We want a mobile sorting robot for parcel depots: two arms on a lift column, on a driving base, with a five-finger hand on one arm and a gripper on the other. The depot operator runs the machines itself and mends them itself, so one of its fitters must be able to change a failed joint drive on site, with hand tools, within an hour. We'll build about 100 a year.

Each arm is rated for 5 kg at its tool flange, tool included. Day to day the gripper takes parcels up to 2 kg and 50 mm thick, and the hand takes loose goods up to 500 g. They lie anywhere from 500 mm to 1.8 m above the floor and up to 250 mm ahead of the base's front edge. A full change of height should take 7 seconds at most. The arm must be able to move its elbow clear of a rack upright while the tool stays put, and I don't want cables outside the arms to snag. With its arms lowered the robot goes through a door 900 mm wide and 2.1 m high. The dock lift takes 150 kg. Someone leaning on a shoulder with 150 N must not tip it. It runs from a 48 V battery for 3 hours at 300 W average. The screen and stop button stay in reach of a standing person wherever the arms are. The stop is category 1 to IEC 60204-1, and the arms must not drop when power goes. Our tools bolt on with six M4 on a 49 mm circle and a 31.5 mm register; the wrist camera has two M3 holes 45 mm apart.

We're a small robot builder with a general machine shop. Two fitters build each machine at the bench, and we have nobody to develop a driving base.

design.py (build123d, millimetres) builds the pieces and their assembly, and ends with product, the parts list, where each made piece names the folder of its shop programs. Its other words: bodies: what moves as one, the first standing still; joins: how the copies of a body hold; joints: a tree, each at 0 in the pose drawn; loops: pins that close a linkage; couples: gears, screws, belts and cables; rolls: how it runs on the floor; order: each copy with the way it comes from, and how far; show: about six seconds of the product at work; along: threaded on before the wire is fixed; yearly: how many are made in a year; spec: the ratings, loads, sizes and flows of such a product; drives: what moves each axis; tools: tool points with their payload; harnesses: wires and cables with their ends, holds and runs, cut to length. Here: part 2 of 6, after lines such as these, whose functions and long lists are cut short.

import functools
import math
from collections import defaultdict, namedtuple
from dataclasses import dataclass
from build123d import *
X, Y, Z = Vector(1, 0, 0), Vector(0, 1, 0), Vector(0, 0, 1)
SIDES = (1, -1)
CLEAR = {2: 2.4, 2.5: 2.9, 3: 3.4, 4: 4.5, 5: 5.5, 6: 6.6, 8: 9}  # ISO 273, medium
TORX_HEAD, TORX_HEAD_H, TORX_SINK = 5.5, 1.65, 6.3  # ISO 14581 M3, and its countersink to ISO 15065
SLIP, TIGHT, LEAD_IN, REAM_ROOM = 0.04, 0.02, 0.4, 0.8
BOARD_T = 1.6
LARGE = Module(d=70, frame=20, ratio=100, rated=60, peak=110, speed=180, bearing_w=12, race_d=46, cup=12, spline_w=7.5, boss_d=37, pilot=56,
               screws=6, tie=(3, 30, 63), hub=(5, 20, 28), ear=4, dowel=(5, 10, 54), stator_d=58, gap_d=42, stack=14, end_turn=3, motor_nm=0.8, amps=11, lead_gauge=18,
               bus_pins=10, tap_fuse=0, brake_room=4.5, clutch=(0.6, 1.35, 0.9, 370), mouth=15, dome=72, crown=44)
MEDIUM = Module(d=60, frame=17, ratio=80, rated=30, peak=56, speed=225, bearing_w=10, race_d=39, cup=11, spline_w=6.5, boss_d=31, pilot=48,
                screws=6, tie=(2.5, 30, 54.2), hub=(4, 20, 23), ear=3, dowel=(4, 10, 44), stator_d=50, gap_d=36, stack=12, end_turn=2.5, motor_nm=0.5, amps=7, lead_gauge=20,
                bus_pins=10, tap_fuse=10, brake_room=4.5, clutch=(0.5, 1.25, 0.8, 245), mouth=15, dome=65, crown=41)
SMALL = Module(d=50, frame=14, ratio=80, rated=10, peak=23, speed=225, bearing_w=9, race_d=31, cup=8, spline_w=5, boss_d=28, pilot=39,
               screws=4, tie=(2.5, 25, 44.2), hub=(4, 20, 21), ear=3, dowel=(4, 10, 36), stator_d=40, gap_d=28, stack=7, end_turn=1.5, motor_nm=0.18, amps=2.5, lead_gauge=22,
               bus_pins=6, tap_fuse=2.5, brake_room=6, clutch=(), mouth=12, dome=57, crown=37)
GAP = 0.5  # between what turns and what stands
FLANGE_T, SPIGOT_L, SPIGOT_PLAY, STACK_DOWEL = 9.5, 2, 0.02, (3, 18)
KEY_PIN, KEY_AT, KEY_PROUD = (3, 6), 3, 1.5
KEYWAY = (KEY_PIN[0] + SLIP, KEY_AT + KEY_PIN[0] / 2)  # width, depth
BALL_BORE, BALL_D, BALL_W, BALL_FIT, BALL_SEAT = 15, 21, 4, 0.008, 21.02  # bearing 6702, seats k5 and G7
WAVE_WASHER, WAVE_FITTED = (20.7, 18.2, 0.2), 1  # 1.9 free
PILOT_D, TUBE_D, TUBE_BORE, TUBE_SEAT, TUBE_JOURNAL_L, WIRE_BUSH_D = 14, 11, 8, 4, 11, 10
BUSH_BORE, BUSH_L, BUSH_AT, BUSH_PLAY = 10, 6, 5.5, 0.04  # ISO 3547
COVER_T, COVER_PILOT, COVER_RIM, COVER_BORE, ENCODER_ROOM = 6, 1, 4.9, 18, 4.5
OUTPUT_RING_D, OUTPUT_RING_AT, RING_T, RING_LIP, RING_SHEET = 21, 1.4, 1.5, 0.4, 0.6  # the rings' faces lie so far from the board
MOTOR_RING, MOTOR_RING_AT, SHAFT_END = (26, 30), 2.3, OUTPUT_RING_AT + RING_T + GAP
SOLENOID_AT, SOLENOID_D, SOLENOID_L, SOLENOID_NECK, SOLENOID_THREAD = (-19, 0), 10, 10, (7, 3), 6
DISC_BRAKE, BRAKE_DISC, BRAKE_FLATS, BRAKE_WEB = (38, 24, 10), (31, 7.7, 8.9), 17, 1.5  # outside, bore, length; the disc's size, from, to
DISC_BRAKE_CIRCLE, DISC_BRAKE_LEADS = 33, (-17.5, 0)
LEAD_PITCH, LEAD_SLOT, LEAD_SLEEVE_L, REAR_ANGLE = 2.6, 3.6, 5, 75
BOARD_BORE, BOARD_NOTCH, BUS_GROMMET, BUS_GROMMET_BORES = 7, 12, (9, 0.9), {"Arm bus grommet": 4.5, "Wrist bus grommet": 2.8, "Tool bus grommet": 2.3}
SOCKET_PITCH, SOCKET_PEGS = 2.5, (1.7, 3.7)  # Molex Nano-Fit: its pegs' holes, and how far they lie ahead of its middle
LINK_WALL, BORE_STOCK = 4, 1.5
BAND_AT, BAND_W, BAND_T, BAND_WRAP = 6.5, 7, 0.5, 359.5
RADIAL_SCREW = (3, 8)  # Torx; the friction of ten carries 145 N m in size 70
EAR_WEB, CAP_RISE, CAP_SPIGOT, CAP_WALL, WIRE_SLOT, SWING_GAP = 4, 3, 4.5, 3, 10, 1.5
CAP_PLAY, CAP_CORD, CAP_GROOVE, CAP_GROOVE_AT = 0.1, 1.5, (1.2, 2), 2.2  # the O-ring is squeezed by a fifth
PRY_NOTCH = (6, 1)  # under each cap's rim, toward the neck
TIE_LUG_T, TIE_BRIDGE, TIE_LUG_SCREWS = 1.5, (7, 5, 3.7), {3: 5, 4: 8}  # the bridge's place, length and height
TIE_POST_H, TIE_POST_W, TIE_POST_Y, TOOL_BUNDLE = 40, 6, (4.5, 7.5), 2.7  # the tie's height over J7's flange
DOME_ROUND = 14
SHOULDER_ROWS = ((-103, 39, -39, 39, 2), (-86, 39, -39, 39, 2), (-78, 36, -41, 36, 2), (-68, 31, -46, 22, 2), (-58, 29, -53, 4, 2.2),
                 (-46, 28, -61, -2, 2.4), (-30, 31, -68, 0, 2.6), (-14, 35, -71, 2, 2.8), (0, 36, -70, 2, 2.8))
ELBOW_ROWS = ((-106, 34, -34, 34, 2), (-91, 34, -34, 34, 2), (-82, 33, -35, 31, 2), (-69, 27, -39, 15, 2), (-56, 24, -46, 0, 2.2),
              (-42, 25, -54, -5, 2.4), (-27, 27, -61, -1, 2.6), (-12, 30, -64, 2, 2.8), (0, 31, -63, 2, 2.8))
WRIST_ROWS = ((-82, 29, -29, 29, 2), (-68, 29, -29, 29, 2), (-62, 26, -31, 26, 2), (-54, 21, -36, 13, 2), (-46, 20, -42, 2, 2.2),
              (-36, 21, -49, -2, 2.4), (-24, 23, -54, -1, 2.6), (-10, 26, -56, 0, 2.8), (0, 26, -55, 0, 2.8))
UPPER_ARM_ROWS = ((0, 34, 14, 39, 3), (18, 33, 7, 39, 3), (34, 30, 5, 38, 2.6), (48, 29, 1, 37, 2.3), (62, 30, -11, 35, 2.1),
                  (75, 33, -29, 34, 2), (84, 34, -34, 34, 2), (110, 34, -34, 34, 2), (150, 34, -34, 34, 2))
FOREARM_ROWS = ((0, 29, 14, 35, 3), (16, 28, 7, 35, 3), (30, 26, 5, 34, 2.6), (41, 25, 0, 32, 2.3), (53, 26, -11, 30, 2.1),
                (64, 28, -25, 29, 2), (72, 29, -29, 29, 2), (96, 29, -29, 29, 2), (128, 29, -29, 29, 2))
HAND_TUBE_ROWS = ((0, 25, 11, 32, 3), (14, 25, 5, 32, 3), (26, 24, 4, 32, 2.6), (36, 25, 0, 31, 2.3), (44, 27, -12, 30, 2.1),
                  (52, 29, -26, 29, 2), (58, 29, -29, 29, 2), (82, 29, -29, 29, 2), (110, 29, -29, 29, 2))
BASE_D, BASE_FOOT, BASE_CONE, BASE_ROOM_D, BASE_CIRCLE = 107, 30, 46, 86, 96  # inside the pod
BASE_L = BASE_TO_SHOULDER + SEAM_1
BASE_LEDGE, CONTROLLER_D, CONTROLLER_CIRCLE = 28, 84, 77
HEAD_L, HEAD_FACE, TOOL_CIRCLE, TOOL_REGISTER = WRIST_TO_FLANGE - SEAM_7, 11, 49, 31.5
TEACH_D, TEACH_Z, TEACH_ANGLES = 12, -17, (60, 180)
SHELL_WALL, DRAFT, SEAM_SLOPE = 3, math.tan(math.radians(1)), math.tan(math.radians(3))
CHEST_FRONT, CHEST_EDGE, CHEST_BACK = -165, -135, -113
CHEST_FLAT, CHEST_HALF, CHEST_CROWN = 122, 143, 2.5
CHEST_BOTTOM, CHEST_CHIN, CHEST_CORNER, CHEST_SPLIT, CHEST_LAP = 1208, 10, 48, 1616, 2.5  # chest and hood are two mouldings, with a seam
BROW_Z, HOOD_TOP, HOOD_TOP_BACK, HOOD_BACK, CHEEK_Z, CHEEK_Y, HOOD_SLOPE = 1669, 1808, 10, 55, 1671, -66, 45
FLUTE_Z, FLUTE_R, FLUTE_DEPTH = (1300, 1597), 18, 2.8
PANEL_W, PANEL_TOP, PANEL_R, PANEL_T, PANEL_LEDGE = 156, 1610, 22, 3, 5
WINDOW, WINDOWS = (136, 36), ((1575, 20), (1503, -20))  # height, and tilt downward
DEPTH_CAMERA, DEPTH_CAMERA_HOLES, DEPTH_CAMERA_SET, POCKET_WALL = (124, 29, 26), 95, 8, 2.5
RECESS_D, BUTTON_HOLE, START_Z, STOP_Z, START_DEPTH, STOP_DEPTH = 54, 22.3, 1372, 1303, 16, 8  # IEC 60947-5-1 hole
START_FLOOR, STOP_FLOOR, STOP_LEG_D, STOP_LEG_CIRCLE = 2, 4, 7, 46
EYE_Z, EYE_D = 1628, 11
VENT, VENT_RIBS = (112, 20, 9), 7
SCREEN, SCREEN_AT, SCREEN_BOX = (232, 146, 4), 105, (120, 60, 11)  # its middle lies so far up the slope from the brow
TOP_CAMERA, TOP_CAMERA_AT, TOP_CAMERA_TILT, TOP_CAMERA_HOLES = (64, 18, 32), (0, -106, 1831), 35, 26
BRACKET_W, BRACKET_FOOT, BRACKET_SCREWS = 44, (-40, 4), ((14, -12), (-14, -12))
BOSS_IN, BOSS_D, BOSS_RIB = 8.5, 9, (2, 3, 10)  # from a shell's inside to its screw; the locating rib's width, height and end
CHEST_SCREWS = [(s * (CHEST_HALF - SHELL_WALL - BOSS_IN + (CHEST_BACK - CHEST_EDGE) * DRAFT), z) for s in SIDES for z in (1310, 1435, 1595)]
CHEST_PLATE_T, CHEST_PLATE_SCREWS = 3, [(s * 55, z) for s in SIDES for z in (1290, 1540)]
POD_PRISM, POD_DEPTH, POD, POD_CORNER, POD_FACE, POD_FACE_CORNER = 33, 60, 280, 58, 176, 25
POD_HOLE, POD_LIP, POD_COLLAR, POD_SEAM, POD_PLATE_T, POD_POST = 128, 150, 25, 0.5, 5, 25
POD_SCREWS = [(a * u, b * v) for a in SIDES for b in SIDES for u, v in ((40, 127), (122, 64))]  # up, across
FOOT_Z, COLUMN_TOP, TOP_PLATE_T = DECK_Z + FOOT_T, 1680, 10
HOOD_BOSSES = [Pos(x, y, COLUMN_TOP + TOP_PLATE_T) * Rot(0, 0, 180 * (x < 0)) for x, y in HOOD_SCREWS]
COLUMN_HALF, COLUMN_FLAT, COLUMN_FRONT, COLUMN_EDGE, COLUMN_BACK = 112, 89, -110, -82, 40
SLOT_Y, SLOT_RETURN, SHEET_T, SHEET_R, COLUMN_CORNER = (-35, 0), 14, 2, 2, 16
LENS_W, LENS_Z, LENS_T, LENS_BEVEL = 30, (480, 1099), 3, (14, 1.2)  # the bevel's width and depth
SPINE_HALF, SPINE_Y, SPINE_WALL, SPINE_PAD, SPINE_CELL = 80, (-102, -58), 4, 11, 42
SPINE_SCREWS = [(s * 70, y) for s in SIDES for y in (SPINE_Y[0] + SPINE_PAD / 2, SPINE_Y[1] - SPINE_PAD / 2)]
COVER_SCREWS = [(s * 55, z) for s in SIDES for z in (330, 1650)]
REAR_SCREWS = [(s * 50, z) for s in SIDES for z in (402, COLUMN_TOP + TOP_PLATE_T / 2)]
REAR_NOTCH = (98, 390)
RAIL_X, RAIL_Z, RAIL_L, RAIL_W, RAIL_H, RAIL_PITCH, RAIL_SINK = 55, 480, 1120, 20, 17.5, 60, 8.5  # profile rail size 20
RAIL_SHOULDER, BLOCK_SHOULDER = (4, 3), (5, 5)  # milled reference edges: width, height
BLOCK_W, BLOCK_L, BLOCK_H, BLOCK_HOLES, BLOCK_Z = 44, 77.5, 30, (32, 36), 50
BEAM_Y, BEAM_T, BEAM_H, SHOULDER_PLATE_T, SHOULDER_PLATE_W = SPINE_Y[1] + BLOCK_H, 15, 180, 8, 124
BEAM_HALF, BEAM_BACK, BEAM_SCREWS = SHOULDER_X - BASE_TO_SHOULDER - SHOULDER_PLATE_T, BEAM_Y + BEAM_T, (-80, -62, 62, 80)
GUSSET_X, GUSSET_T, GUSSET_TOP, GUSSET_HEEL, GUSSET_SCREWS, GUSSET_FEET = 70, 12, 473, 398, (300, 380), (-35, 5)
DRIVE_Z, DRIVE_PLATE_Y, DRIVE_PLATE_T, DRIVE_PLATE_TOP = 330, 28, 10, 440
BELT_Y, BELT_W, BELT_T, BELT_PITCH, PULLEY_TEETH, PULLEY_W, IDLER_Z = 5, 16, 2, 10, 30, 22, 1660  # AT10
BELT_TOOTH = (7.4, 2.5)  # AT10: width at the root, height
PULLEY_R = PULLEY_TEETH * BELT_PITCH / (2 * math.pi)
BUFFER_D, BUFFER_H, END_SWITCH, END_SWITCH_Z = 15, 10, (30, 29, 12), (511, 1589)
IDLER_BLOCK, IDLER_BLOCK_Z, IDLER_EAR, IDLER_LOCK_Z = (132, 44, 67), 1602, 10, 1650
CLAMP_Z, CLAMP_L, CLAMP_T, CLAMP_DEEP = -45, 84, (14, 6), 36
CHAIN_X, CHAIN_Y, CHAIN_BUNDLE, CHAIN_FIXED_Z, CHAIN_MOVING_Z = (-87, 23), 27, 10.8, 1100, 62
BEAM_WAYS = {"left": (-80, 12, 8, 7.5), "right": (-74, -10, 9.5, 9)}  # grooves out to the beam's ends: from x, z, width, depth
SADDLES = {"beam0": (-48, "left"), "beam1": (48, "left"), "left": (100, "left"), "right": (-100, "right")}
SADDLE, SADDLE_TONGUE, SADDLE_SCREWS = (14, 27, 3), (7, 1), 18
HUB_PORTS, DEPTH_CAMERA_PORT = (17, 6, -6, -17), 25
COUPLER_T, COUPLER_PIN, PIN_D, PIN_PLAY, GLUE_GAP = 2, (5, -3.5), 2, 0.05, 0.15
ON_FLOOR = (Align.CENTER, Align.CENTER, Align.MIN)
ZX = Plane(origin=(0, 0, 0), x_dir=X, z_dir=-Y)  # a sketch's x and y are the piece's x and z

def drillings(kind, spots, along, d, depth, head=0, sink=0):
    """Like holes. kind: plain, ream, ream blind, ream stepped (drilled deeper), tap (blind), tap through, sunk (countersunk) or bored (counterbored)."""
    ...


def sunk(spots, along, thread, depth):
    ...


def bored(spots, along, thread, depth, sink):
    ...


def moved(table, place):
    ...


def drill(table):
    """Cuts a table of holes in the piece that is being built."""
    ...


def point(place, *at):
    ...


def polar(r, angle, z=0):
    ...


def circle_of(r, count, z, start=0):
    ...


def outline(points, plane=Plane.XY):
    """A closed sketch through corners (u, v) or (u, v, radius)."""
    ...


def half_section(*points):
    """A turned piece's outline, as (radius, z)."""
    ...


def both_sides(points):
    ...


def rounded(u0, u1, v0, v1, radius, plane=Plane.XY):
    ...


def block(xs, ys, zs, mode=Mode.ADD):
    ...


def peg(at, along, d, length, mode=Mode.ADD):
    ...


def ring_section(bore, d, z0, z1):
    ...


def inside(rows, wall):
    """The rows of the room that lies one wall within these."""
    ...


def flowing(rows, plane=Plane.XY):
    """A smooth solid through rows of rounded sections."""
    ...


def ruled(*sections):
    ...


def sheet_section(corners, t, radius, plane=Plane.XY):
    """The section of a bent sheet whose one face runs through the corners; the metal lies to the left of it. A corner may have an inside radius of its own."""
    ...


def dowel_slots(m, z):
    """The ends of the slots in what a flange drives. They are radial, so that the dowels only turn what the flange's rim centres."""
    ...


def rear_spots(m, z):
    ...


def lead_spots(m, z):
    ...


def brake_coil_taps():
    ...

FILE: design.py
def make_brake_disc():
    """Floats along the rotor shaft's flats."""
    d, z0, z1 = BRAKE_DISC
    with BuildPart() as disc:
        peg((0, 0, z0), Z, d, z1 - z0)
        with BuildSketch():
            Circle(SMALL.hub_r)
            Rectangle(d, BRAKE_FLATS, mode=Mode.INTERSECT)
        extrude(amount=z1, mode=Mode.SUBTRACT)
    return disc.part


def brake_screws(m):
    return sunk([h.at + Z * m.floor_z for h in brake_coil_taps()], Z, 2, BRAKE_WEB)


def brake_pocket(m):
    """The disc brake's room round the end cover's bearing boss: radius, from, radius, to."""
    return DISC_BRAKE[1] / 2 - 0.05, m.floor_z + BRAKE_WEB, DISC_BRAKE[0] / 2 + 0.05, m.cover_z


def end_cover_holes(m):
    brake = drillings("tap through", [(*SOLENOID_AT, m.floor_z)], Z, SOLENOID_THREAD, COVER_T) if m.pin_brake else brake_screws(m)
    return drillings("plain", rear_spots(m, m.board_z), Z, CLEAR[2], ENCODER_ROOM + COVER_T - COVER_PILOT) + brake


def lead_slots(m):
    """The mouths of the slots for the motor's leads and a disc brake's; x runs along them."""
    return [Plane(lead_spots(m, m.floor_z)[1], X, Z)] + [Plane((*DISC_BRAKE_LEADS, m.floor_z), Y, Z)] * (not m.pin_brake)


def make_lead_grommet():
    """A length of silicone sleeve, which takes the slot's shape."""
    with BuildPart() as grommet:
        with BuildSketch():
            SlotCenterToCenter(2 * LEAD_PITCH, LEAD_SLOT + 0.2)
            SlotCenterToCenter(2 * LEAD_PITCH, LEAD_SLOT - 1, mode=Mode.SUBTRACT)
        extrude(amount=LEAD_SLEEVE_L)
    return grommet.part


def make_bus_grommet(name):
    """Grips the bus in the drive board's middle: it keeps the twist from the solder joints, and the wires off the tube's rim."""
    (d, lip), bore = BUS_GROMMET, BUS_GROMMET_BORES[name]
    with BuildPart() as grommet:
        revolve(ring_section(bore, d, -lip, BOARD_T + lip), Axis.Z)
        revolve(ring_section(BOARD_BORE + 0.1, d, 0, BOARD_T), Axis.Z, mode=Mode.SUBTRACT)
    return grommet.part


def make_end_cover(m):
    body, pilot, seat, shoulder = m.r - GAP, m.stator_d / 2, m.cover_z - COVER_PILOT, m.cover_z - BALL_W - WAVE_FITTED
    with BuildPart() as cover:
        revolve(half_section((BALL_D / 2 + LEAD_IN, m.cover_z), (pilot - 0.3, m.cover_z), (pilot, m.cover_z - 0.3), (pilot, seat), (body, seat), (body, m.board_z),
                             (m.r - COVER_RIM, m.board_z), (m.r - COVER_RIM, m.floor_z), (COVER_BORE / 2, m.floor_z), (COVER_BORE / 2, shoulder), (BALL_SEAT / 2, shoulder),
                             (BALL_SEAT / 2, m.cover_z - LEAD_IN)), Axis.Z)
        if not m.pin_brake:
            boss, z0, wall, z1 = brake_pocket(m)
            revolve(ring_section(2 * boss, 2 * wall, z0, z1), Axis.Z, mode=Mode.SUBTRACT)
        with BuildSketch(*lead_slots(m)):
            SlotCenterToCenter(2 * LEAD_PITCH, LEAD_SLOT)
        extrude(amount=m.web + 0.3, mode=Mode.SUBTRACT)
        drill(end_cover_holes(m))
    return cover.part


def make_motor_encoder_ring():
    """Its fine poles lie outside the output ring's, on a steel web whose hub seats on the bearing; z = 0 is the board."""
    bore, (inner, outer), web, top = (BALL_BORE + SLIP) / 2, (d / 2 for d in MOTOR_RING), SHAFT_END + RING_SHEET, ENCODER_ROOM + COVER_T - BALL_W
    with BuildPart() as ring:
        revolve(half_section((bore, SHAFT_END), (inner, SHAFT_END), (inner, MOTOR_RING_AT), (outer, MOTOR_RING_AT), (outer, web), (bore + RING_SHEET, web),
                             (bore + RING_SHEET, top), (bore, top)), Axis.Z)
    return ring.part


def make_output_encoder_ring():
    """Two nonius tracks give the absolute angle; its hub's lip seats on the cable tube's end; z = 0 is the board."""
    bore, face, back, top = BUSH_BORE / 2, OUTPUT_RING_AT, OUTPUT_RING_AT + RING_T, BUSH_AT - GAP
    with BuildPart() as ring:
        revolve(half_section((TUBE_BORE / 2, face + RING_LIP), (TUBE_BORE / 2 + 0.3, face), (OUTPUT_RING_D / 2, face), (OUTPUT_RING_D / 2, back), (bore + RING_SHEET, back),
                             (bore + RING_SHEET, top), (bore, top), (bore, face + RING_LIP)), Axis.Z)
    return ring.part


def board_seat(m):
    """The drive board faces away from the motor."""
    return Pos(0, 0, m.board_z) * Rot(0, 180, 0)


def bus_socket(m):
    """The middle of the Nano-Fit socket on the drive board; its pins clear the output encoder ring and the end cover's rim."""
    return -OUTPUT_RING_D / 2 - 1 - SOCKET_PITCH * (m.bus_pins / 2 - 1) / 2, 3


def brake_holes(m):
    return (-SOLENOID_AT[0], SOLENOID_D - GAP) if m.pin_brake else (-DISC_BRAKE_LEADS[0], 0)


def drive_board_holes(m):
    table = drillings("plain", rear_spots(m, m.board_z), -Z, 2.2, BOARD_T) + drillings("plain", [(0, 0, m.board_z)], -Z, BOARD_BORE, BOARD_T)
    return moved(table + drillings("plain", [(*SOLENOID_AT, m.board_z)] * m.pin_brake, -Z, SOLENOID_D + 1, BOARD_T), board_seat(m).inverse())


def make_drive_board(m):
    with BuildPart() as board:
        Cylinder(m.r - GAP, BOARD_T, align=ON_FLOOR)
        with Locations(Vector(bus_socket(m)) - Y * SOCKET_PEGS[1]), GridLocations(SOCKET_PITCH * (m.bus_pins / 2 - 1), 0, 2, 1):
            Hole(SOCKET_PEGS[0] / 2)
        if m.pin_brake:  # the bus passes here, between the board and the link's wall
            peg((2, m.r + 2, 0), Z, BOARD_NOTCH, BOARD_T, Mode.SUBTRACT)
        drill(drive_board_holes(m))
    return board.part


def controller_board_holes():
    return drillings("plain", circle_of(CONTROLLER_CIRCLE / 2, 3, BOARD_T, 90), -Z, 2.7, BOARD_T) + drillings("plain", [(0, 0, BOARD_T)], -Z, 20, BOARD_T)


def make_controller_board():
    with BuildPart() as board:
        Cylinder(CONTROLLER_D / 2, BOARD_T, align=ON_FLOOR)
        drill(controller_board_holes())
    return board.part


def make_teach_button():
    with BuildPart() as button:
        revolve(half_section((0, 1.2), (3.5, 1.2), (3.5, 0.8), (TEACH_D / 2 - 0.5, 0.8), (TEACH_D / 2, 0), (TEACH_D / 2 - 1 - TIGHT, 0), (TEACH_D / 2 - 1 - TIGHT, -8), (0, -8)), Axis.Z)
    return button.part


# ---------------------------------------------------------------- arm links
def bend_seat(m):
    """Where a module sits in a link's barrel: output toward +y, its own y toward the neck."""
    return Plane((0, m.mouth, 0), x_dir=X, z_dir=Y).location


def roll_seat(z):
    return Pos(0, 0, z) * Rot(0, 0, 90)


def band_holes(m, z, neck=False):
    """The radial screws under a band; a barrel lacks the two that its link's neck would hide."""
    angles = [a for a in m.radial_angles if not neck or abs(a - 90) > 30]
    return [h for a in angles for h in drillings("sunk", [polar(m.skin - 0.2, a, z)], polar(-1, a), CLEAR[RADIAL_SCREW[0]], LINK_WALL, TORX_SINK)]


def keyway(m, mouth):
    """The ends of the groove in a seat's mouth; a module's key pin finds its angle and its depth there."""
    return [point(mouth, polar(m.r - s * KEY_PROUD, m.key_angle)) for s in SIDES]


def cut_slot(ends, width, depth, way):
    a, b = ends
    with BuildSketch(Plane((a + b) / 2, b - a, way), mode=Mode.PRIVATE) as slot:
        SlotCenterToCenter((b - a).length, width)
    extrude(slot.sketch, depth, way, mode=Mode.SUBTRACT)


def barrel_section(m, r, top, bottom, corner):
    """A barrel about y with a crowned, rounded end."""
    return outline([(0, top), (r, top), (r, bottom + 2, corner), (0, bottom)])


def knuckle_skin(m, rows, stock=0):
    with BuildPart(mode=Mode.PRIVATE) as skin:
        revolve(barrel_section(m, m.skin, m.mouth + stock, -m.dome, DOME_ROUND), Axis.Y)
        add(flowing([(rows[0][0] - 6, *rows[0][1:]), *rows[1:]]))
    return skin.part


def knuckle_room(m, rows):
    """The cored hollow of a knuckle link."""
    core_r = m.r - BORE_STOCK
    room = [(z, min(half, core_r), y0, min(y1, core_r), n) for z, half, y0, y1, n in inside(rows, LINK_WALL)[2:-1]]
    with BuildPart(mode=Mode.PRIVATE) as core:
        revolve(barrel_section(m, core_r, m.mouth + 30, LINK_WALL - m.dome, DOME_ROUND - 7), Axis.Y)
        add(flowing([(z, core_r, -core_r, core_r, 2) for z in (rows[0][0] - 30, rows[1][0] - 2)] + room))
    return core.part


def knuckle_holes(m, rows):
    return moved(band_holes(m, -BAND_AT, neck=True), bend_seat(m)) + moved(band_holes(m, BAND_AT), roll_seat(rows[0][0]))


def seat_section(r, depth):
    """A bore from its mouth at z = 0 downward, with a lead-in."""
    return half_section((0, 0), (r + LEAD_IN, 0), (r, -LEAD_IN), (r, -depth), (0, -depth))


def seat_depth(m):
    return BOARD_T + 2.2 - m.board_z


def cut_seat(r, place, depth):
    add(Solid.revolve(seat_section(r, depth), 360, Axis.Z).moved(place), mode=Mode.SUBTRACT)


def knuckle_link(m, rows):
    """Sits on a roll joint's flange and sweeps aside into the barrel that holds the next bend joint."""
    seam = rows[0][0]
    with BuildPart() as link:
        add(knuckle_skin(m, rows))
        add(knuckle_room(m, rows), mode=Mode.SUBTRACT)
        split(bisect_by=Plane.XY.offset(seam + GAP))
        cut_seat(m.r, bend_seat(m), seat_depth(m))
        cut_seat(m.r, Pos(0, 0, seam + GAP) * Rot(180, 0, 0), FLANGE_T - GAP)
        cut_slot(keyway(m, bend_seat(m)), *KEYWAY, -Y)
        cut_slot(keyway(m, roll_seat(seam + GAP)), *KEYWAY, Z)
        drill(knuckle_holes(m, rows))
    return link.part


def make_shoulder_link():
    return knuckle_link(LARGE, SHOULDER_ROWS)


def make_elbow_link():
    return knuckle_link(MEDIUM, ELBOW_ROWS)


def make_wrist_link():
    return knuckle_link(SMALL, WRIST_ROWS)


def ear_skin(m, rows):
    """The ear is drawn past its two machined faces."""
    face = m.crown - CAP_RISE
    with BuildPart(mode=Mode.PRIVATE) as skin:
        revolve(outline([(0, m.mouth - 4.5), (m.skin, m.mouth - 1.5), (m.skin, face - 8, 20), (m.r - 0.5, face + 1.6), (0, face + 4)]), Axis.Y)
        add(flowing([*rows[:-1], (rows[-1][0] + 6, *rows[-1][1:])]))
    return skin.part


def ear_room(m, held, rows):
    """The cored hollow of an ear link: the tube, and the wire way to the ear."""
    core_r, way = held.r - BORE_STOCK, (m.mouth + 6, rows[3][3] - LINK_WALL)
    start = (m.skin + SWING_GAP + LINK_WALL, rows[3][1] - 9, rows[3][2] + 10, way[1] - 1, 2.2)
    neck = inside(rows, LINK_WALL + BORE_STOCK)[4]
    with BuildPart(mode=Mode.PRIVATE) as core:
        add(flowing([start, neck] + [(z, core_r, -core_r, core_r, 2) for z in (rows[6][0], rows[7][0], rows[-1][0] + 30)]))
        extrude(rounded(-WIRE_SLOT / 2, WIRE_SLOT / 2, *way, 2.5), start[0] + LINK_WALL, Z)
    return core.part


def ear_holes(m):
    return moved(drillings("plain", circle_of(m.ear_r, m.screws, FLANGE_T + EAR_WEB, 90 + 180 / m.screws), -Z, CLEAR[m.ear], EAR_WEB), bend_seat(m))


def ear_slots(m):
    return [[point(bend_seat(m), spot) for spot in ends] for ends in dowel_slots(m, FLANGE_T + EAR_WEB)]


def ear_lug_seat(m):
    return Plane((max(13, m.ear_r - 8), m.mouth + FLANGE_T + EAR_WEB, -4), x_dir=Z, z_dir=Y).location


def ear_lug_tap(m):
    return moved(drillings("tap through", [(0, 0, 0)], -Z, 3, EAR_WEB), ear_lug_seat(m))


def tie_lug_hole(d):
    return drillings("plain", [Z * TIE_LUG_T], -Z, CLEAR[d], TIE_LUG_T)


def make_tie_lug(d):
    """The bundle lies along x, on the bridge that its tie passes under."""
    at, length, height = TIE_BRIDGE
    with BuildPart() as lug:
        extrude(rounded(-d, at, -d, d, 2), TIE_LUG_T)
        block((at - length / 2, at + length / 2), (-d, d), (0, height))
        block((at - 1.5, at + 1.5), (-d, d), (0, height - TIE_LUG_T), Mode.SUBTRACT)
        drill(tie_lug_hole(d))
    return lug.part


def tie_post_holes():
    return drillings("plain", circle_of(SMALL.ear_r, 2, TIE_LUG_T), -Z, CLEAR[SMALL.ear], TIE_LUG_T)


def make_tie_post():
    """Holds the tool's bus on J7's axis, 100 mm from the drive board's grommet, so that a whole turn twists it by 3.6 degrees a mm"""
    (near, far), h, face = TIE_POST_Y, TIE_POST_H, TOOL_BUNDLE / 2
    with BuildPart() as post:
        Cylinder(SMALL.ear_r + 4, TIE_LUG_T, align=ON_FLOOR)
        Cylinder(SMALL.ear_r - 4, 4, align=ON_FLOOR)
        Hole(TUBE_BORE / 2)
        peg((0, 0, 0), Z, WIRE_BUSH_D + 1, 1, Mode.SUBTRACT)
        extrude(outline([(near, TIE_LUG_T), (SMALL.ear_r, TIE_LUG_T), (far, h / 2), (far, h + 3), (face, h + 3), (face, h - 3), (near, h - 6)], Plane.YZ), TIE_POST_W / 2, both=True)
        block((-TIE_POST_W, TIE_POST_W), (face + TIE_LUG_T, face + TIE_LUG_T + 2), (h - 1.5, h + 1.5), Mode.SUBTRACT)
        drill(tie_post_holes())
    return post.part


def tube_holes(held, rows):
    return moved(band_holes(held, -BAND_AT), roll_seat(rows[-1][0]))


def pry_notch(m):
    return [Vector(0, m.crown - CAP_RISE, m.r + z) for z in (0, 8)]


def ear_link(m, held, rows):
    """An ear on a bend joint's flange that swells into the tube for the next roll joint."""
    seam, face = rows[-1][0], m.crown - CAP_RISE
    with BuildPart() as link:
        add(ear_skin(m, rows))
        add(ear_room(m, held, rows), mode=Mode.SUBTRACT)
        split(bisect_by=Plane.XY.offset(seam), keep=Keep.BOTTOM)
        peg((0, m.mouth + GAP, 0), -Y, 2 * (m.skin + SWING_GAP), m.dome, Mode.SUBTRACT)
        peg((0, face, 0), Y, 3 * m.skin, 10, Mode.SUBTRACT)
        cut_seat(m.cap_r, bend_seat(m) * Pos(0, 0, face - m.mouth), face - m.mouth - FLANGE_T - EAR_WEB)
        cut_seat(m.r, bend_seat(m) * Pos(0, 0, GAP) * Rot(180, 0, 0), FLANGE_T - GAP)
        cut_seat(held.r, Pos(0, 0, seam), seat_depth(held))
        with BuildSketch(ZX.offset(-m.mouth)):
            SlotCenterPoint((0, (m.r - 12) / 2), (0, 0), WIRE_SLOT + 2)
        extrude(amount=-m.crown, mode=Mode.SUBTRACT)
        cut_slot(keyway(held, roll_seat(seam)), *KEYWAY, -Z)
        cut_slot(pry_notch(m), *PRY_NOTCH, -Y)
        for ends in ear_slots(m):
            cut_slot(ends, m.dowel[0] + SLIP, EAR_WEB + GAP, -Y)
        drill(ear_holes(m) + ear_lug_tap(m) + tube_holes(held, rows))
    return link.part


def make_upper_arm():
    return ear_link(LARGE, MEDIUM, UPPER_ARM_ROWS)


def make_forearm():
    return ear_link(MEDIUM, SMALL, FOREARM_ROWS)


def make_hand_tube():
    return ear_link(SMALL, SMALL, HAND_TUBE_ROWS)


def cap_groove(m):
    """Radius of the floor, from, to."""
    return m.cap_r - CAP_GROOVE[0], -CAP_GROOVE_AT - CAP_GROOVE[1] / 2, -CAP_GROOVE_AT + CAP_GROOVE[1] / 2


def make_cap_seal(m):
    with BuildPart() as seal:
        Torus(m.cap_r - CAP_GROOVE[0] / 2, CAP_CORD / 2)
    return seal.part


def make_cap(m):
    """A shallow dome on a spigot, which an O-ring holds in the ear."""
    rim, spigot, (floor, z0, z1) = m.r - 1, m.cap_r - CAP_PLAY, cap_groove(m)
    with BuildPart() as cap:
        with BuildSketch(ZX):
            with BuildLine():
                TangentArc((0, CAP_RISE), (rim, 1), tangent=(1, 0))
                Polyline((rim, 1), (rim, 0), (spigot, 0), (spigot, LEAD_IN - CAP_SPIGOT), (spigot - LEAD_IN, -CAP_SPIGOT),
                         (spigot - CAP_WALL, -CAP_SPIGOT), (spigot - CAP_WALL, 0), (0, 0), (0, CAP_RISE))
            make_face()
        revolve(axis=Axis.Z)
        revolve(ring_section(2 * floor, m.d, z0, z1), Axis.Z, mode=Mode.SUBTRACT)
    return cap.part


def band_radius(m):
    return m.skin + SLIP


def make_band(m):
    """A self-adhesive strip, wrapped over the radial screws; it peels off for service."""
    with BuildPart() as band:
        revolve(ring_section(2 * band_radius(m), 2 * (band_radius(m) + BAND_T), -BAND_W / 2, BAND_W / 2), Axis.Z, BAND_WRAP)
    return band.part


def arm_base_holes():
    return drillings("tap", circle_of(BASE_CIRCLE / 2, 6, 0), Z, 5, 10) + drillings("tap", circle_of(CONTROLLER_CIRCLE / 2, 3, BASE_LEDGE, 90), Z, 2.5, 6)


def make_arm_base():
    m = LARGE
    with BuildPart() as base:
        revolve(half_section((BASE_ROOM_D / 2, 0), (BASE_D / 2, 0), (BASE_D / 2, BASE_FOOT), (m.skin, BASE_CONE), (m.skin, BASE_L), (m.r + LEAD_IN, BASE_L),
                             (m.r, BASE_L - LEAD_IN), (m.r, BASE_LEDGE), (BASE_ROOM_D / 2, BASE_LEDGE)), Axis.Z)
        cut_slot(keyway(m, roll_seat(BASE_L)), *KEYWAY, -Z)
        drill(arm_base_holes() + moved(band_holes(m, -BAND_AT), roll_seat(BASE_L)))
    return base.part


def tool_head_holes():
    return drillings("tap", circle_of(TOOL_CIRCLE / 2, 6, 0), -Z, 4, 7.5)


def tool_head_side_holes():
    buttons = [h for a in TEACH_ANGLES for h in drillings("plain", [polar(SMALL.skin, a, TEACH_Z)], polar(-1, a), TEACH_D - 2, 9)]
    return moved(band_holes(SMALL, BAND_AT), roll_seat(-HEAD_L)) + buttons


def make_tool_head():
    m, rim = SMALL, GAP - HEAD_L
    with BuildPart() as head:
        revolve(half_section((TOOL_REGISTER / 2 + LEAD_IN, 0), (m.skin - 1, 0), (m.skin, -1), (m.skin, rim), (m.r + LEAD_IN, rim), (m.r, rim + LEAD_IN),
                             (m.r, FLANGE_T - HEAD_L), (m.r - 2, FLANGE_T - HEAD_L), (m.r - 2, -HEAD_FACE), (TOOL_REGISTER / 2, -HEAD_FACE),
                             (TOOL_REGISTER / 2, -LEAD_IN)), Axis.Z)
        cut_slot(keyway(m, roll_seat(rim)), *KEYWAY, Z)
        drill(tool_head_holes() + tool_head_side_holes())
    return head.part


# ---------------------------------------------------------------- chest, hood and pods, in the product's own frame
def front_plane(y):
    return ZX.offset(-y)


SCREEN_PLANE = Plane(Vector(0, CHEST_FRONT, BROW_Z) + Y.rotate(Axis.X, HOOD_SLOPE) * SCREEN_AT, x_dir=X, z_dir=Z.rotate(Axis.X, HOOD_SLOPE))
SPLIT_PLANE = Plane((0, CHEST_FRONT, CHEST_SPLIT), x_dir=X, z_dir=(0, -SEAM_SLOPE, 1))
EYE_PLANE = Plane((0, CHEST_FRONT + (EYE_Z - CHEST_SPLIT) * DRAFT, EYE_Z), x_dir=X, z_dir=(0, -1, DRAFT))
TOP_CAMERA_PLANE = Plane(TOP_CAMERA_AT, x_dir=X, z_dir=(-Y).rotate(Axis.X, TOP_CAMERA_TILT))
CHAMFER = ((0, 0), (0.5 + CHEST_CROWN / 25, 0.5 - CHEST_CROWN / 50), (1, 1))  # the crowned edge: share of its width, share of its depth


def chest_outline(share, inset, y, top):
    grow = share * (CHEST_HALF - CHEST_FLAT) - inset
    return outline(both_sides([(CHEST_FLAT + grow, CHEST_BOTTOM - share * CHEST_CHIN + inset, CHEST_CORNER + grow), (CHEST_FLAT + grow, top)]), front_plane(y))


def hood_outline(share, inset, x, bottom):
    """The hood's side view: upright front, screen slope, flat top and raked back."""
    cut = share * (CHEST_EDGE - CHEST_FRONT) + inset
    front, brow, top = CHEST_FRONT + cut, BROW_Z - cut * math.tan(math.radians(HOOD_SLOPE / 2)), HOOD_TOP - cut
    rake = (HOOD_BACK - HOOD_TOP_BACK) / (HOOD_TOP - CHEEK_Z)
    back = HOOD_TOP_BACK - inset + rake * cut
    lean, rise = math.copysign(DRAFT, x) * round(2 * share) / 2, (brow - CHEST_SPLIT) * DRAFT / (1 - DRAFT)
    corners = [(front + (bottom - CHEST_SPLIT) * DRAFT, bottom), (back + rake * (top - bottom), bottom), (back, top, 14 - inset), (front + top - brow, top, 24 - inset),
               (front + rise, brow + rise, 40 - cut / 2)]
    return outline([(y, z - CHEST_SPLIT, *radius) for y, z, *radius in corners], Plane((x, 0, CHEST_SPLIT), x_dir=Y, z_dir=(1, 0, lean)))


def cut_flutes():
    """The long hollow in each chamfer."""
    width, depth = CHEST_HALF - CHEST_FLAT, CHEST_EDGE - CHEST_FRONT
    for s in SIDES:
        middle = Vector(s * (CHEST_FLAT + width * CHAMFER[1][0]), CHEST_FRONT + depth * CHAMFER[1][1])
        axis = middle + Vector(s * depth, -width).normalized() * (FLUTE_R - FLUTE_DEPTH)
        cutter = half_section((0, FLUTE_Z[0] - FLUTE_R), (FLUTE_R, FLUTE_Z[0] - FLUTE_R, FLUTE_R - 1), (FLUTE_R, FLUTE_Z[1] + FLUTE_R, FLUTE_R - 1), (0, FLUTE_Z[1] + FLUTE_R))
        add(Solid.revolve(cutter, 360, Axis.Z).moved(Pos(axis) * Rot(0, 0, -90)), mode=Mode.SUBTRACT)

def panel_outline(inset, y, bottom=CHEST_BOTTOM):
    return outline(both_sides([(PANEL_W / 2 - inset, bottom), (PANEL_W / 2 - inset, PANEL_TOP - inset, PANEL_R - inset)]), front_plane(y))


def chest_room(inset=SHELL_WALL):
    """What lies so far inside the chest's skin."""
    flare = (CHEST_BACK - CHEST_EDGE) * DRAFT
    return ruled(chest_outline(0, 0.75 * inset, CHEST_FRONT + inset, BROW_Z), chest_outline(1, inset, CHEST_EDGE + inset / 6, BROW_Z), chest_outline(1, inset - flare, CHEST_BACK, BROW_Z))


def chest_lap(inset, height):
    return chest_room(inset).split(SPLIT_PLANE.offset(height), Keep.BOTTOM)


def chest_core():
    """The chest's hollow, less six cored screw bosses."""
    length = CHEST_BACK - CHEST_FRONT
    with BuildPart(mode=Mode.PRIVATE) as core:
        add(chest_room())
        for x, z in CHEST_SCREWS:
            foot = Plane((x, CHEST_BACK, z), z_dir=-Y)
            add(Solid.make_cone(BOSS_D / 2, BOSS_D / 2 + length * DRAFT, length, foot) - Solid.make_cone(2.4, 2.4 - length * DRAFT, length, foot), mode=Mode.SUBTRACT)
    return core.part


def chest_insert_holes():
    return drillings("plain", [(x, CHEST_BACK, z) for x, z in CHEST_SCREWS], -Y, 5, 7)


def chest_moulding():
    w, flare, notch = SHELL_WALL, (CHEST_BACK - CHEST_EDGE) * DRAFT, VENT[0] / 2
    with BuildPart(mode=Mode.PRIVATE) as shell:
        loft([chest_outline(a, 0, CHEST_FRONT + b * (CHEST_EDGE - CHEST_FRONT), BROW_Z) for a, b in CHAMFER])
        loft([chest_outline(1, 0, CHEST_EDGE, BROW_Z), chest_outline(1, -flare, CHEST_BACK, BROW_Z)])
        split(bisect_by=SPLIT_PLANE, keep=Keep.BOTTOM)
        add(chest_lap(w / 2 + 0.2, CHEST_LAP))  # tongue under the hood
        add(chest_core(), mode=Mode.SUBTRACT)
        cut_flutes()
        # ledge and opening for the panel
        extrude(panel_outline(-w, CHEST_FRONT + 1, CHEST_BOTTOM + 1), PANEL_T + 1.5, Y)
        extrude(panel_outline(0, CHEST_FRONT, CHEST_BOTTOM - CHEST_CHIN), PANEL_T, Y, mode=Mode.SUBTRACT)
        extrude(panel_outline(PANEL_LEDGE, CHEST_FRONT, CHEST_BOTTOM + 8), 3 * w, Y, mode=Mode.SUBTRACT)
        extrude(outline(both_sides([(notch + 1, CHEST_FRONT), (notch, CHEST_FRONT + VENT[1])]), Plane.XY.offset(CHEST_BOTTOM + 10)), 30, -Z, mode=Mode.SUBTRACT)
    return shell.part


def make_chest_shell():
    with BuildPart() as shell:
        add(chest_moulding())
        drill(chest_insert_holes())
    return shell.part


def screen_outline(grow, depth):
    """Its upper edge moves with the depth, so that the tool draws out upward."""
    a, b = SCREEN[0] / 2 + grow, SCREEN[1] / 2 + grow
    return rounded(-a, a, -b, b + SCREEN[2] - depth, 3, SCREEN_PLANE.offset(-depth))


def boss_rib(play=0):
    """Runs down inside a cheek of the hood, and locates the boss that is bonded there."""
    (w, h, end), length = BOSS_RIB, HOOD_TOP - COLUMN_TOP
    sections = ((play, end - play), (play + length * DRAFT, end + length))
    return ruled(*(rounded(BOSS_IN - h - grow, 2 * BOSS_IN, -w / 2 - grow, w / 2 + grow, 0.5, Plane.XY.offset(z)) for grow, z in sections))


def hood_room():
    """The hollow under the hood, and all that lies below its rim; the cheeks are cut back over the pods."""
    w, low = SHELL_WALL, CHEST_SPLIT - 40
    side = [(0, CHEST_FLAT - w / 2), (CHAMFER[1][1], CHEST_FLAT + CHAMFER[1][0] * (CHEST_HALF - CHEST_FLAT) - w / 2), (0.92, CHEST_HALF - w)]
    rim = [(y, CHEST_SPLIT + (y - CHEST_FRONT) * SEAM_SLOPE) for y in (CHEST_FRONT - 50, CHEST_BACK)]
    with BuildPart(mode=Mode.PRIVATE) as room:
        add(ruled(*(hood_outline(share, w, x, low) for share, x in [(share, -x) for share, x in side[::-1]] + side)))
        add(ruled(screen_outline(3.4, 1), screen_outline(3, SCREEN[2] + 2.5)), mode=Mode.SUBTRACT)
        for place in HOOD_BOSSES:
            add(boss_rib().moved(place), mode=Mode.SUBTRACT)
        extrude(outline([(rim[0][0], low), *rim, (CHEST_BACK + 1, CHEST_SPLIT + 7), (CHEEK_Y, CHEEK_Z, 6), (2 * HOOD_BACK, CHEEK_Z), (2 * HOOD_BACK, low)], Plane.YZ),
                CHEST_HALF + 50, both=True)
        add(chest_lap(w / 2 - 0.2, CHEST_LAP + 0.3))
    return room.part


def hood_moulding():
    w = SHELL_WALL
    with BuildPart(mode=Mode.PRIVATE) as hood:
        extrude(hood_outline(0, 0, 0, CHEST_SPLIT - 2), CHEST_FLAT, both=True)
        for s in SIDES:
            loft([hood_outline(b, 0, s * (CHEST_FLAT + a * (CHEST_HALF - CHEST_FLAT)), CHEST_SPLIT - 2) for a, b in CHAMFER])
        add(hood_room(), mode=Mode.SUBTRACT)
        add(ruled(screen_outline(0.7, -1), screen_outline(0.3, SCREEN[2])), mode=Mode.SUBTRACT)  # rebate for the screen
        add(ruled(screen_outline(-6.5, 1), screen_outline(-7, 8)), mode=Mode.SUBTRACT)
        drill(drillings("plain", [(x, y, HOOD_TOP) for x, y in BRACKET_SCREWS], -Z, CLEAR[4], w + 1) + drillings("plain", [(0, BRACKET_SCREWS[0][1], HOOD_TOP)], -Z, 15, w + 2))
    return hood.part


def eye_hole():
    return drillings("plain", [EYE_PLANE.origin], -EYE_PLANE.z_dir, EYE_D + GAP, SHELL_WALL + GAP)


def make_hood():
    with BuildPart() as hood:
        add(hood_moulding())
        drill(eye_hole())
    return hood.part


def make_shell_boss():
    """Bonded inside a cheek of the hood, on its rib"""
    with BuildPart() as boss:
        extrude(outline([(-5, 0), (BOSS_IN, 0), (BOSS_IN - 20 * DRAFT, 20), (BOSS_IN - 3, 20), (-5, 11)], ZX), 12, both=True)
        add(boss_rib(GLUE_GAP), mode=Mode.SUBTRACT)
        drill(drillings("plain", [(0, 0, 0)], Z, 5, 9))
    return boss.part


def make_chest_panel():
    with BuildPart() as panel:
        extrude(panel_outline(0.3, CHEST_FRONT), PANEL_T, Y)
        with BuildSketch(front_plane(CHEST_FRONT)):
            with Locations([(0, z) for z, _ in WINDOWS]):
                RectangleRounded(*WINDOW, 7)
            with Locations((0, START_Z), (0, STOP_Z)):
                Circle(RECESS_D / 2)
        extrude(amount=-PANEL_T, mode=Mode.SUBTRACT)
    return panel.part


CAMERA_IN_POCKET = Pos(0, 0, PANEL_T - DEPTH_CAMERA_SET) * Rot(WINDOWS[0][1], 0, 0)


def make_camera_pocket():
    """Holds a depth camera at its tilt behind a window; z = 0 is the panel's back."""
    seat = Plane(CAMERA_IN_POCKET).offset(-DEPTH_CAMERA[2])
    with BuildPart() as pocket:
        for wall, mode in ((POCKET_WALL, Mode.ADD), (0, Mode.SUBTRACT)):
            a, b = WINDOW[0] / 2 + wall, WINDOW[1] / 2 + wall
            loft([rounded(-a, a, -b, b, 7 + wall), rounded(2 - a, a - 2, 1 - b, b - 1, 7 + wall, seat.offset(-wall))], mode=mode)
        drill(moved(drillings("plain", [(s * DEPTH_CAMERA_HOLES / 2, 0, 0) for s in SIDES], -Z, CLEAR[4], 3) + drillings("plain", [(DEPTH_CAMERA_PORT, 0, 0)], -Z, 16, 3), seat.location))
    return pocket.part


def button_cup(depth, t):
    r, floor = RECESS_D / 2, PANEL_T - depth
    with BuildPart(mode=Mode.PRIVATE) as cup:
        revolve(half_section((r, 0), (r + 6, 0), (r + 6, -2), (r + 2, -2), (r + t - 4, floor - t), (BUTTON_HOLE / 2, floor - t), (BUTTON_HOLE / 2, floor), (r - 4, floor)), Axis.Z)
    return cup.part


def make_start_cup():
    return button_cup(START_DEPTH, START_FLOOR)


def make_stop_cup():
    """Four legs stand on the chest plate, so that a blow on the button goes into the spine and not into the panel"""
    with BuildPart() as cup:
        add(button_cup(STOP_DEPTH, STOP_FLOOR))
        for spot in circle_of(STOP_LEG_CIRCLE / 2, 4, PANEL_T - STOP_DEPTH - STOP_FLOOR, 45):
            peg(spot, -Z, STOP_LEG_D, CHEST_BACK - CHEST_FRONT - STOP_DEPTH - STOP_FLOOR)
    return cup.part


def make_vent():
    """The ribbed grille in the chin, which lets the voice out."""
    (w, d, h), front = VENT, CHEST_FRONT + PANEL_T
    with BuildPart() as vent:
        extrude(outline([(CHEST_FRONT, CHEST_BOTTOM), (CHEST_FRONT + 4, CHEST_BOTTOM - h), (CHEST_FRONT + d - 0.3, CHEST_BOTTOM - h), (CHEST_FRONT + d - 0.3, CHEST_BOTTOM),
                         (front + 2, CHEST_BOTTOM), (front + 2, CHEST_BOTTOM + 12), (front, CHEST_BOTTOM + 12), (front, CHEST_BOTTOM)], Plane.YZ), w / 2 - 0.3, both=True)
        with BuildSketch(Plane.XY.offset(CHEST_BOTTOM)):
            with Locations((0, CHEST_FRONT + 5)), GridLocations(w / VENT_RIBS, 0, VENT_RIBS, 1):
                RectangleRounded(w / VENT_RIBS - 5, d + 2, 2)
        extrude(amount=-h, mode=Mode.SUBTRACT)
    return vent.part


def make_camera_bracket():
    """Leans forward from the hood's top, with three ribbed pockets in front and a cable way inside."""
    back = TOP_CAMERA_PLANE.offset(-TOP_CAMERA[2])
    seat = [back.from_local_coords(p) for p in ((0, 15, -9), (0, 15, 0), (0, -TOP_CAMERA[1] / 2 - 0.5, 0), (0, -TOP_CAMERA[1] / 2 - 0.5, 20))]
    ridge = CHEST_FRONT + HOOD_TOP - BROW_Z
    with BuildPart() as bracket:
        extrude(outline([(BRACKET_FOOT[1], HOOD_TOP), (seat[0].Y, seat[0].Z, 4), *[(p.Y, p.Z) for p in seat[1:]],
                         (BRACKET_FOOT[0], HOOD_TOP + BRACKET_FOOT[0] - ridge + 0.5), (ridge - 0.5, HOOD_TOP)], Plane.YZ), BRACKET_W / 2, both=True)
        for x in (-14, 0, 14):
            extrude(outline([(seat[3].Y + 4, seat[3].Z - 7), (seat[3].Y + 12, seat[3].Z), (BRACKET_FOOT[0] - 14, seat[3].Z - 8), (BRACKET_FOOT[0] - 10, HOOD_TOP - 12)], Plane.YZ.offset(x)), 5, both=True, mode=Mode.SUBTRACT)
        drill(drillings("plain", [(x, y, HOOD_TOP) for x, y in BRACKET_SCREWS], Z, 5, 7))
        drill(moved(bored([(s * TOP_CAMERA_HOLES / 2, 0, -24) for s in SIDES], Z, 3, 24, 20), back.location))
        foot = Vector(0, BRACKET_SCREWS[0][1] + 4, HOOD_TOP - 4)
        peg(foot, back.from_local_coords((0, 0, -2)) - foot, 14, (back.origin - foot).length + 3, Mode.SUBTRACT)
    return bracket.part


def octagon(across, corner, z, radius=4):
    a, b = across / 2, across / 2 - corner
    return outline(both_sides([(b, -a, radius), (a, -b, radius), (a, b, radius), (b, a, radius)]), Plane.XY.offset(z))


def pod_screws():
    return bored([(u, v, POD_DEPTH) for u, v in POD_SCREWS], -Z, 4, POD_DEPTH, POD_DEPTH - GAP - 30)


def pod_room():
    w, seat = SHELL_WALL, POD_PLATE_T + GAP
    room = ruled(octagon(POD - 2 * w, POD_CORNER - 2, 0), octagon(POD - 2 * w - 2 * POD_PRISM * DRAFT, POD_CORNER - 2, POD_PRISM - 2), octagon(POD_FACE - 2, POD_FACE_CORNER, POD_DEPTH - w))
    collar = Solid.make_cone(POD_HOLE / 2 + 1.5, POD_HOLE / 2 + 2, POD_COLLAR, Plane.XY.offset(POD_DEPTH - POD_COLLAR))
    return room - collar - [Solid.make_cone(5.6, 7, POD_DEPTH, Plane((u, v, seat))) for u, v in POD_SCREWS]


def make_pod():
    """z runs outward from the open rim, x is up."""
    with BuildPart() as pod:
        add(ruled(octagon(POD, POD_CORNER, 0), octagon(POD - 2 * POD_PRISM * DRAFT, POD_CORNER, POD_PRISM), octagon(POD_FACE, POD_FACE_CORNER, POD_DEPTH)))
        add(pod_room(), mode=Mode.SUBTRACT)
        revolve(half_section((0, POD_DEPTH - POD_COLLAR), (POD_HOLE / 2 - 0.5, POD_DEPTH - POD_COLLAR), (POD_HOLE / 2, POD_DEPTH - 1.5), (POD_LIP / 2, POD_DEPTH), (0, POD_DEPTH)),
                Axis.Z, mode=Mode.SUBTRACT)
        for s in SIDES:  # a seam across the rim
            peg((0, s * (POD / 2 + DRAFT), -1), (0, -s * DRAFT, 1), 2 * POD_SEAM, POD_PRISM + 3, Mode.SUBTRACT)
        for h in pod_screws():
            seat = POD_DEPTH - h.sink
            pin = half_section((0, 0), (h.d / 2, 0), (h.d / 2 + 0.3, seat), (h.head / 2 - 0.2, seat), (h.head / 2 + 0.4, POD_DEPTH), (0, POD_DEPTH))
            add(Solid.revolve(pin, 360, Axis.Z).moved(Pos(h.at.X, h.at.Y)), mode=Mode.SUBTRACT)
    return pod.part


# ---------------------------------------------------------------- column covers
FRONT_COVER_PATH = both_sides([(SLOT_RETURN - COLUMN_HALF, SLOT_Y[0]), (-COLUMN_HALF, SLOT_Y[0]), (-COLUMN_HALF, COLUMN_EDGE), (-COLUMN_FLAT, COLUMN_FRONT, COLUMN_CORNER)])
REAR_COVER_PATH = both_sides([(COLUMN_HALF - SLOT_RETURN, SLOT_Y[1]), (COLUMN_HALF, SLOT_Y[1]), (COLUMN_HALF, COLUMN_BACK)])


def front_cover_holes():
    return drillings("plain", [(x, COLUMN_FRONT, z) for x, z in COVER_SCREWS + CHEST_PLATE_SCREWS], Y, CLEAR[5], SHEET_T)


def lens_outline(grow, y):
    return rounded(-LENS_W / 2 - grow, LENS_W / 2 + grow, LENS_Z[0] - grow, LENS_Z[1] + grow, LENS_W / 2 + grow - 0.5, front_plane(y))


def make_front_cover():
    with BuildPart() as cover:
        extrude(sheet_section(FRONT_COVER_PATH, SHEET_T, SHEET_R, Plane.XY.offset(FOOT_Z)), COLUMN_TOP + TOP_PLATE_T - FOOT_Z, Z)
        extrude(lens_outline(0, COLUMN_FRONT), SHEET_T, Y, mode=Mode.SUBTRACT)
        add(ruled(lens_outline(LENS_BEVEL[0], COLUMN_FRONT), lens_outline(0, COLUMN_FRONT + LENS_BEVEL[1])), mode=Mode.SUBTRACT)
        drill(front_cover_holes())
    return cover.part


def rear_cover_holes():
    return drillings("plain", [(x, COLUMN_BACK, z) for x, z in REAR_SCREWS], -Y, CLEAR[4], SHEET_T)


def make_rear_cover():
    with BuildPart() as cover:
        extrude(sheet_section(REAR_COVER_PATH, SHEET_T, SHEET_R, Plane.XY.offset(FOOT_Z)), COLUMN_TOP + TOP_PLATE_T + 2 - FOOT_Z, Z)
        extrude(rounded(-REAR_NOTCH[0], REAR_NOTCH[0], 0, REAR_NOTCH[1], 8, front_plane(COLUMN_BACK)), SHEET_T, -Y, mode=Mode.SUBTRACT)
        drill(rear_cover_holes())
    return cover.part


def make_light_lens():
    """Bonded with an elastic adhesive, as it grows more with heat than its cover."""
    with BuildPart() as lens:
        extrude(lens_outline(6, COLUMN_FRONT + SHEET_T), LENS_T, Y)
    return lens.part


def make_led_strip():
    with BuildPart() as strip:
        block((-6, 6), (SPINE_Y[0] - 2.5, SPINE_Y[0]), (LENS_Z[0] - 20, LENS_Z[1]))
    return strip.part


# ---------------------------------------------------------------- column frame and lift
def rail_holes(x=0):
    spots = [(x, SPINE_Y[1] + RAIL_H, z) for z in range(RAIL_Z + RAIL_L % RAIL_PITCH // 2, RAIL_Z + RAIL_L, RAIL_PITCH)]
    return bored(spots, -Y, 5, RAIL_H, RAIL_SINK)


def end_switch_holes(z=0):
    return drillings("plain", [(s * 10, SPINE_Y[1] + 6, z) for s in SIDES], -Y, CLEAR[3], 6)


def spine_holes():
    front, back = SPINE_Y
    pads = [(h.at.X, back, h.at.Z) for s in SIDES for h in rail_holes(s * RAIL_X)] + [(s * RAIL_X, back, IDLER_LOCK_Z) for s in SIDES]
    return (drillings("tap through", pads, -Y, 5, SPINE_PAD)
            + drillings("tap through", [(h.at.X, back, h.at.Z) for z in END_SWITCH_Z for h in end_switch_holes(z)], -Y, 3, SPINE_WALL)
            + drillings("tap through", [(x, front, z) for x, z in COVER_SCREWS + CHEST_PLATE_SCREWS], Y, 5, SPINE_PAD) + gusset_bolt_holes()
            + drillings("tap", [(x, y, FOOT_Z) for x, y in SPINE_SCREWS], Z, 6, 17) + drillings("tap", [(x, y, COLUMN_TOP) for x, y in SPINE_SCREWS], -Z, 6, 17))


def gusset_bolt_holes():
    return drillings("plain", [(s * GUSSET_X, SPINE_Y[0], z) for s in SIDES for z in GUSSET_SCREWS], Y, CLEAR[6], SPINE_Y[1] - SPINE_Y[0])


def make_spine():
    """A three-cell extrusion, thick under the rails, which are pushed against its two shoulders."""
    (front, back), floor, length = SPINE_Y, Plane.XY.offset(FOOT_Z), COLUMN_TOP - FOOT_Z
    with BuildPart() as spine:
        extrude(rounded(-SPINE_HALF, SPINE_HALF, front, back, 2, floor), length, Z)
        extrude(rounded(-SPINE_CELL, SPINE_CELL, front + SPINE_WALL, back - SPINE_WALL, 4, floor), length, Z, mode=Mode.SUBTRACT)
        for s in SIDES:
            extrude(rounded(s * (SPINE_CELL + SPINE_WALL), s * (SPINE_HALF - SPINE_WALL), front + SPINE_PAD, back - SPINE_PAD, 2, floor), length, Z, mode=Mode.SUBTRACT)
            block((s * (RAIL_X - RAIL_W / 2), s * (RAIL_X - RAIL_W / 2 - RAIL_SHOULDER[0])), (back, back + RAIL_SHOULDER[1]), (FOOT_Z, RAIL_Z + RAIL_L))
        drill(spine_holes())
    return spine.part


def rail_section(play, z):
    back, w = SPINE_Y[1], RAIL_W / 2 + play
    return outline(both_sides([(w, back), (w, back + 6), (w - 2.7, back + 8.5), (w - 2.7, back + 11), (w, back + 13.5), (w, back + RAIL_H + play)]), Plane.XY.offset(z))


def make_rail():
    with BuildPart() as rail:
        extrude(rail_section(0, RAIL_Z), RAIL_L, Z)
        drill(rail_holes())
    return rail.part


def rail_block_holes(x=0, z=0):
    return drillings("tap", [(x + a * BLOCK_HOLES[0] / 2, BEAM_Y, z + b * BLOCK_HOLES[1] / 2) for a in SIDES for b in SIDES], -Y, 5, 7.5)


def make_rail_block():
    with BuildPart() as carriage:
        block((-BLOCK_W / 2, BLOCK_W / 2), (SPINE_Y[1] + 4.6, BEAM_Y), (-25, 25))
        block((1 - BLOCK_W / 2, BLOCK_W / 2 - 1), (SPINE_Y[1] + 4.6, BEAM_Y - 1), (-BLOCK_L / 2, BLOCK_L / 2))
        extrude(rail_section(SLIP, 0), BLOCK_L, both=True, mode=Mode.SUBTRACT)
        drill(rail_block_holes())
    return carriage.part


def beam_block_holes():
    return bored([(h.at.X, BEAM_BACK, h.at.Z) for a in SIDES for b in SIDES for h in rail_block_holes(a * RAIL_X, b * BLOCK_Z)], -Y, 5, BEAM_T, 5.2)


def clamp_block_screws():
    return bored([(PULLEY_R - (BELT_T + BELT_TOOTH[1] + CLAMP_T[0]) / 2, BEAM_BACK + CLAMP_DEEP, CLAMP_Z + z) for z in (-35, -5, 30)], -Y, 4, CLAMP_DEEP, 14)


def chain_bracket_screws():
    return bored([(CHAIN_X[0], CHAIN_Y - 12, CHAIN_MOVING_Z + z) for z in (-20, -32)], -Y, 4, CHAIN_Y - 12 - BEAM_BACK, 6)


def beam_ways():
    """The cables' grooves in the beam's back: ends, width, depth."""
    return [([Vector(x, BEAM_BACK, z), Vector(s * BEAM_HALF, BEAM_BACK, z)], w, depth) for s, (x, z, w, depth) in zip(SIDES, BEAM_WAYS.values())]


def saddle_place(name):
    x, side = SADDLES[name]
    return Plane((x, BEAM_BACK, BEAM_WAYS[side][1]), X, Y).location


def saddle_screws():
    return drillings("sunk", circle_of(SADDLE_SCREWS / 2, 2, SADDLE[2], 90), -Z, CLEAR[3], SADDLE[2], TORX_SINK)


def make_cable_saddle():
    """Its tongue holds a branch down in the beam's groove; one lies under each strand of the belt."""
    with BuildPart() as saddle:
        with BuildSketch():
            RectangleRounded(*SADDLE[:2], 3)
        extrude(amount=SADDLE[2])
        with BuildSketch():
            Rectangle(SADDLE[0], SADDLE_TONGUE[0])
        extrude(amount=-SADDLE_TONGUE[1])
        fillet(saddle.edges().filter_by(Axis.Y).group_by(Axis.Z)[0], 0.8)
        drill(saddle_screws())
    return saddle.part


def beam_holes():
    saddles = [h for name in SADDLES for h in moved(saddle_screws(), saddle_place(name))]
    return (beam_block_holes() + drillings("tap", [(h.at.X, BEAM_BACK, h.at.Z) for h in clamp_block_screws() + chain_bracket_screws()], -Y, 4, 9.5)
            + drillings("tap", [(h.at.X, BEAM_BACK, h.at.Z) for h in saddles], -Y, 3, 7))


def beam_end_holes():
    return [h for s in SIDES for h in drillings("tap", [(s * BEAM_HALF, BEAM_Y + BEAM_T / 2, z) for z in BEAM_SCREWS], -X * s, 6, 14)]


def make_beam():
    """Crosses the column and reaches out of both slots; z = 0 is the shoulders' height."""
    with BuildPart() as beam:
        block((-BEAM_HALF, BEAM_HALF), (BEAM_Y, BEAM_BACK), (-BEAM_H / 2, BEAM_H / 2))
        extrude(rounded(-24, 24, -55, 55, 12, front_plane(BEAM_Y)), BEAM_T, Y, mode=Mode.SUBTRACT)
        block((RAIL_X - BLOCK_W / 2 - BLOCK_SHOULDER[0], RAIL_X - BLOCK_W / 2), (BEAM_Y - BLOCK_SHOULDER[1], BEAM_Y), (-BEAM_H / 2, BEAM_H / 2))
        for way in beam_ways():
            cut_slot(*way, -Y)
        drill(beam_holes() + beam_end_holes())
    return beam.part


def clamp_plate_holes():
    x = PULLEY_R + BELT_T / 2 + CLAMP_T[1]
    return drillings("plain", [(x, BELT_Y + a * 13, CLAMP_Z + z) for a in SIDES for z in (-25, 15)], -X, CLEAR[4], CLAMP_T[1])


def clamp_block_holes():
    floor = PULLEY_R - BELT_T / 2 - BELT_TOOTH[1]
    return clamp_block_screws() + drillings("tap through", [(floor, h.at.Y, h.at.Z) for h in clamp_plate_holes()], -X, 4, CLAMP_T[0] - BELT_TOOTH[1])


def make_belt_clamp_block():
    """Its grooves take eight teeth of the belt; their flanks are square"""
    with BuildPart() as clamp:
        block((PULLEY_R - BELT_T / 2 - CLAMP_T[0], PULLEY_R - BELT_T / 2), (BEAM_BACK, BEAM_BACK + CLAMP_DEEP), (CLAMP_Z - CLAMP_L / 2, CLAMP_Z + CLAMP_L / 2))
        with BuildSketch(Plane.YZ.offset(PULLEY_R - BELT_T / 2)):
            with Locations((BELT_Y, CLAMP_Z)), GridLocations(0, BELT_PITCH, 1, CLAMP_L // BELT_PITCH):
                Rectangle(2 * CLAMP_DEEP, BELT_TOOTH[0])
        extrude(amount=-BELT_TOOTH[1], mode=Mode.SUBTRACT)
        drill(clamp_block_holes())
    return clamp.part


def make_belt_clamp_plate():
    with BuildPart() as plate:
        extrude(rounded(BEAM_BACK + GAP, BEAM_BACK + CLAMP_DEEP - GAP, CLAMP_Z - CLAMP_L / 2, CLAMP_Z + CLAMP_L / 2, 3, Plane.YZ.offset(PULLEY_R + BELT_T / 2)), CLAMP_T[1], X)
        drill(clamp_plate_holes())
    return plate.part


def make_lift_belt():
    """The teeth of belt and pulleys are left off"""
    with BuildPart() as belt:
        with BuildSketch(front_plane(BELT_Y)):
            with Locations((0, (DRIVE_Z + IDLER_Z) / 2)):
                SlotCenterToCenter(IDLER_Z - DRIVE_Z, 2 * PULLEY_R + BELT_T, 90)
                SlotCenterToCenter(IDLER_Z - DRIVE_Z, 2 * PULLEY_R - BELT_T, 90, mode=Mode.SUBTRACT)
        extrude(amount=BELT_W / 2, both=True)
    return belt.part


def pulley_rim():
    r, w = PULLEY_R - BELT_T / 2, PULLEY_W / 2
    return [(r + 4, -w), (r + 4, 2 - w), (r, 2 - w), (r, w - 2), (r + 4, w - 2), (r + 4, w)]
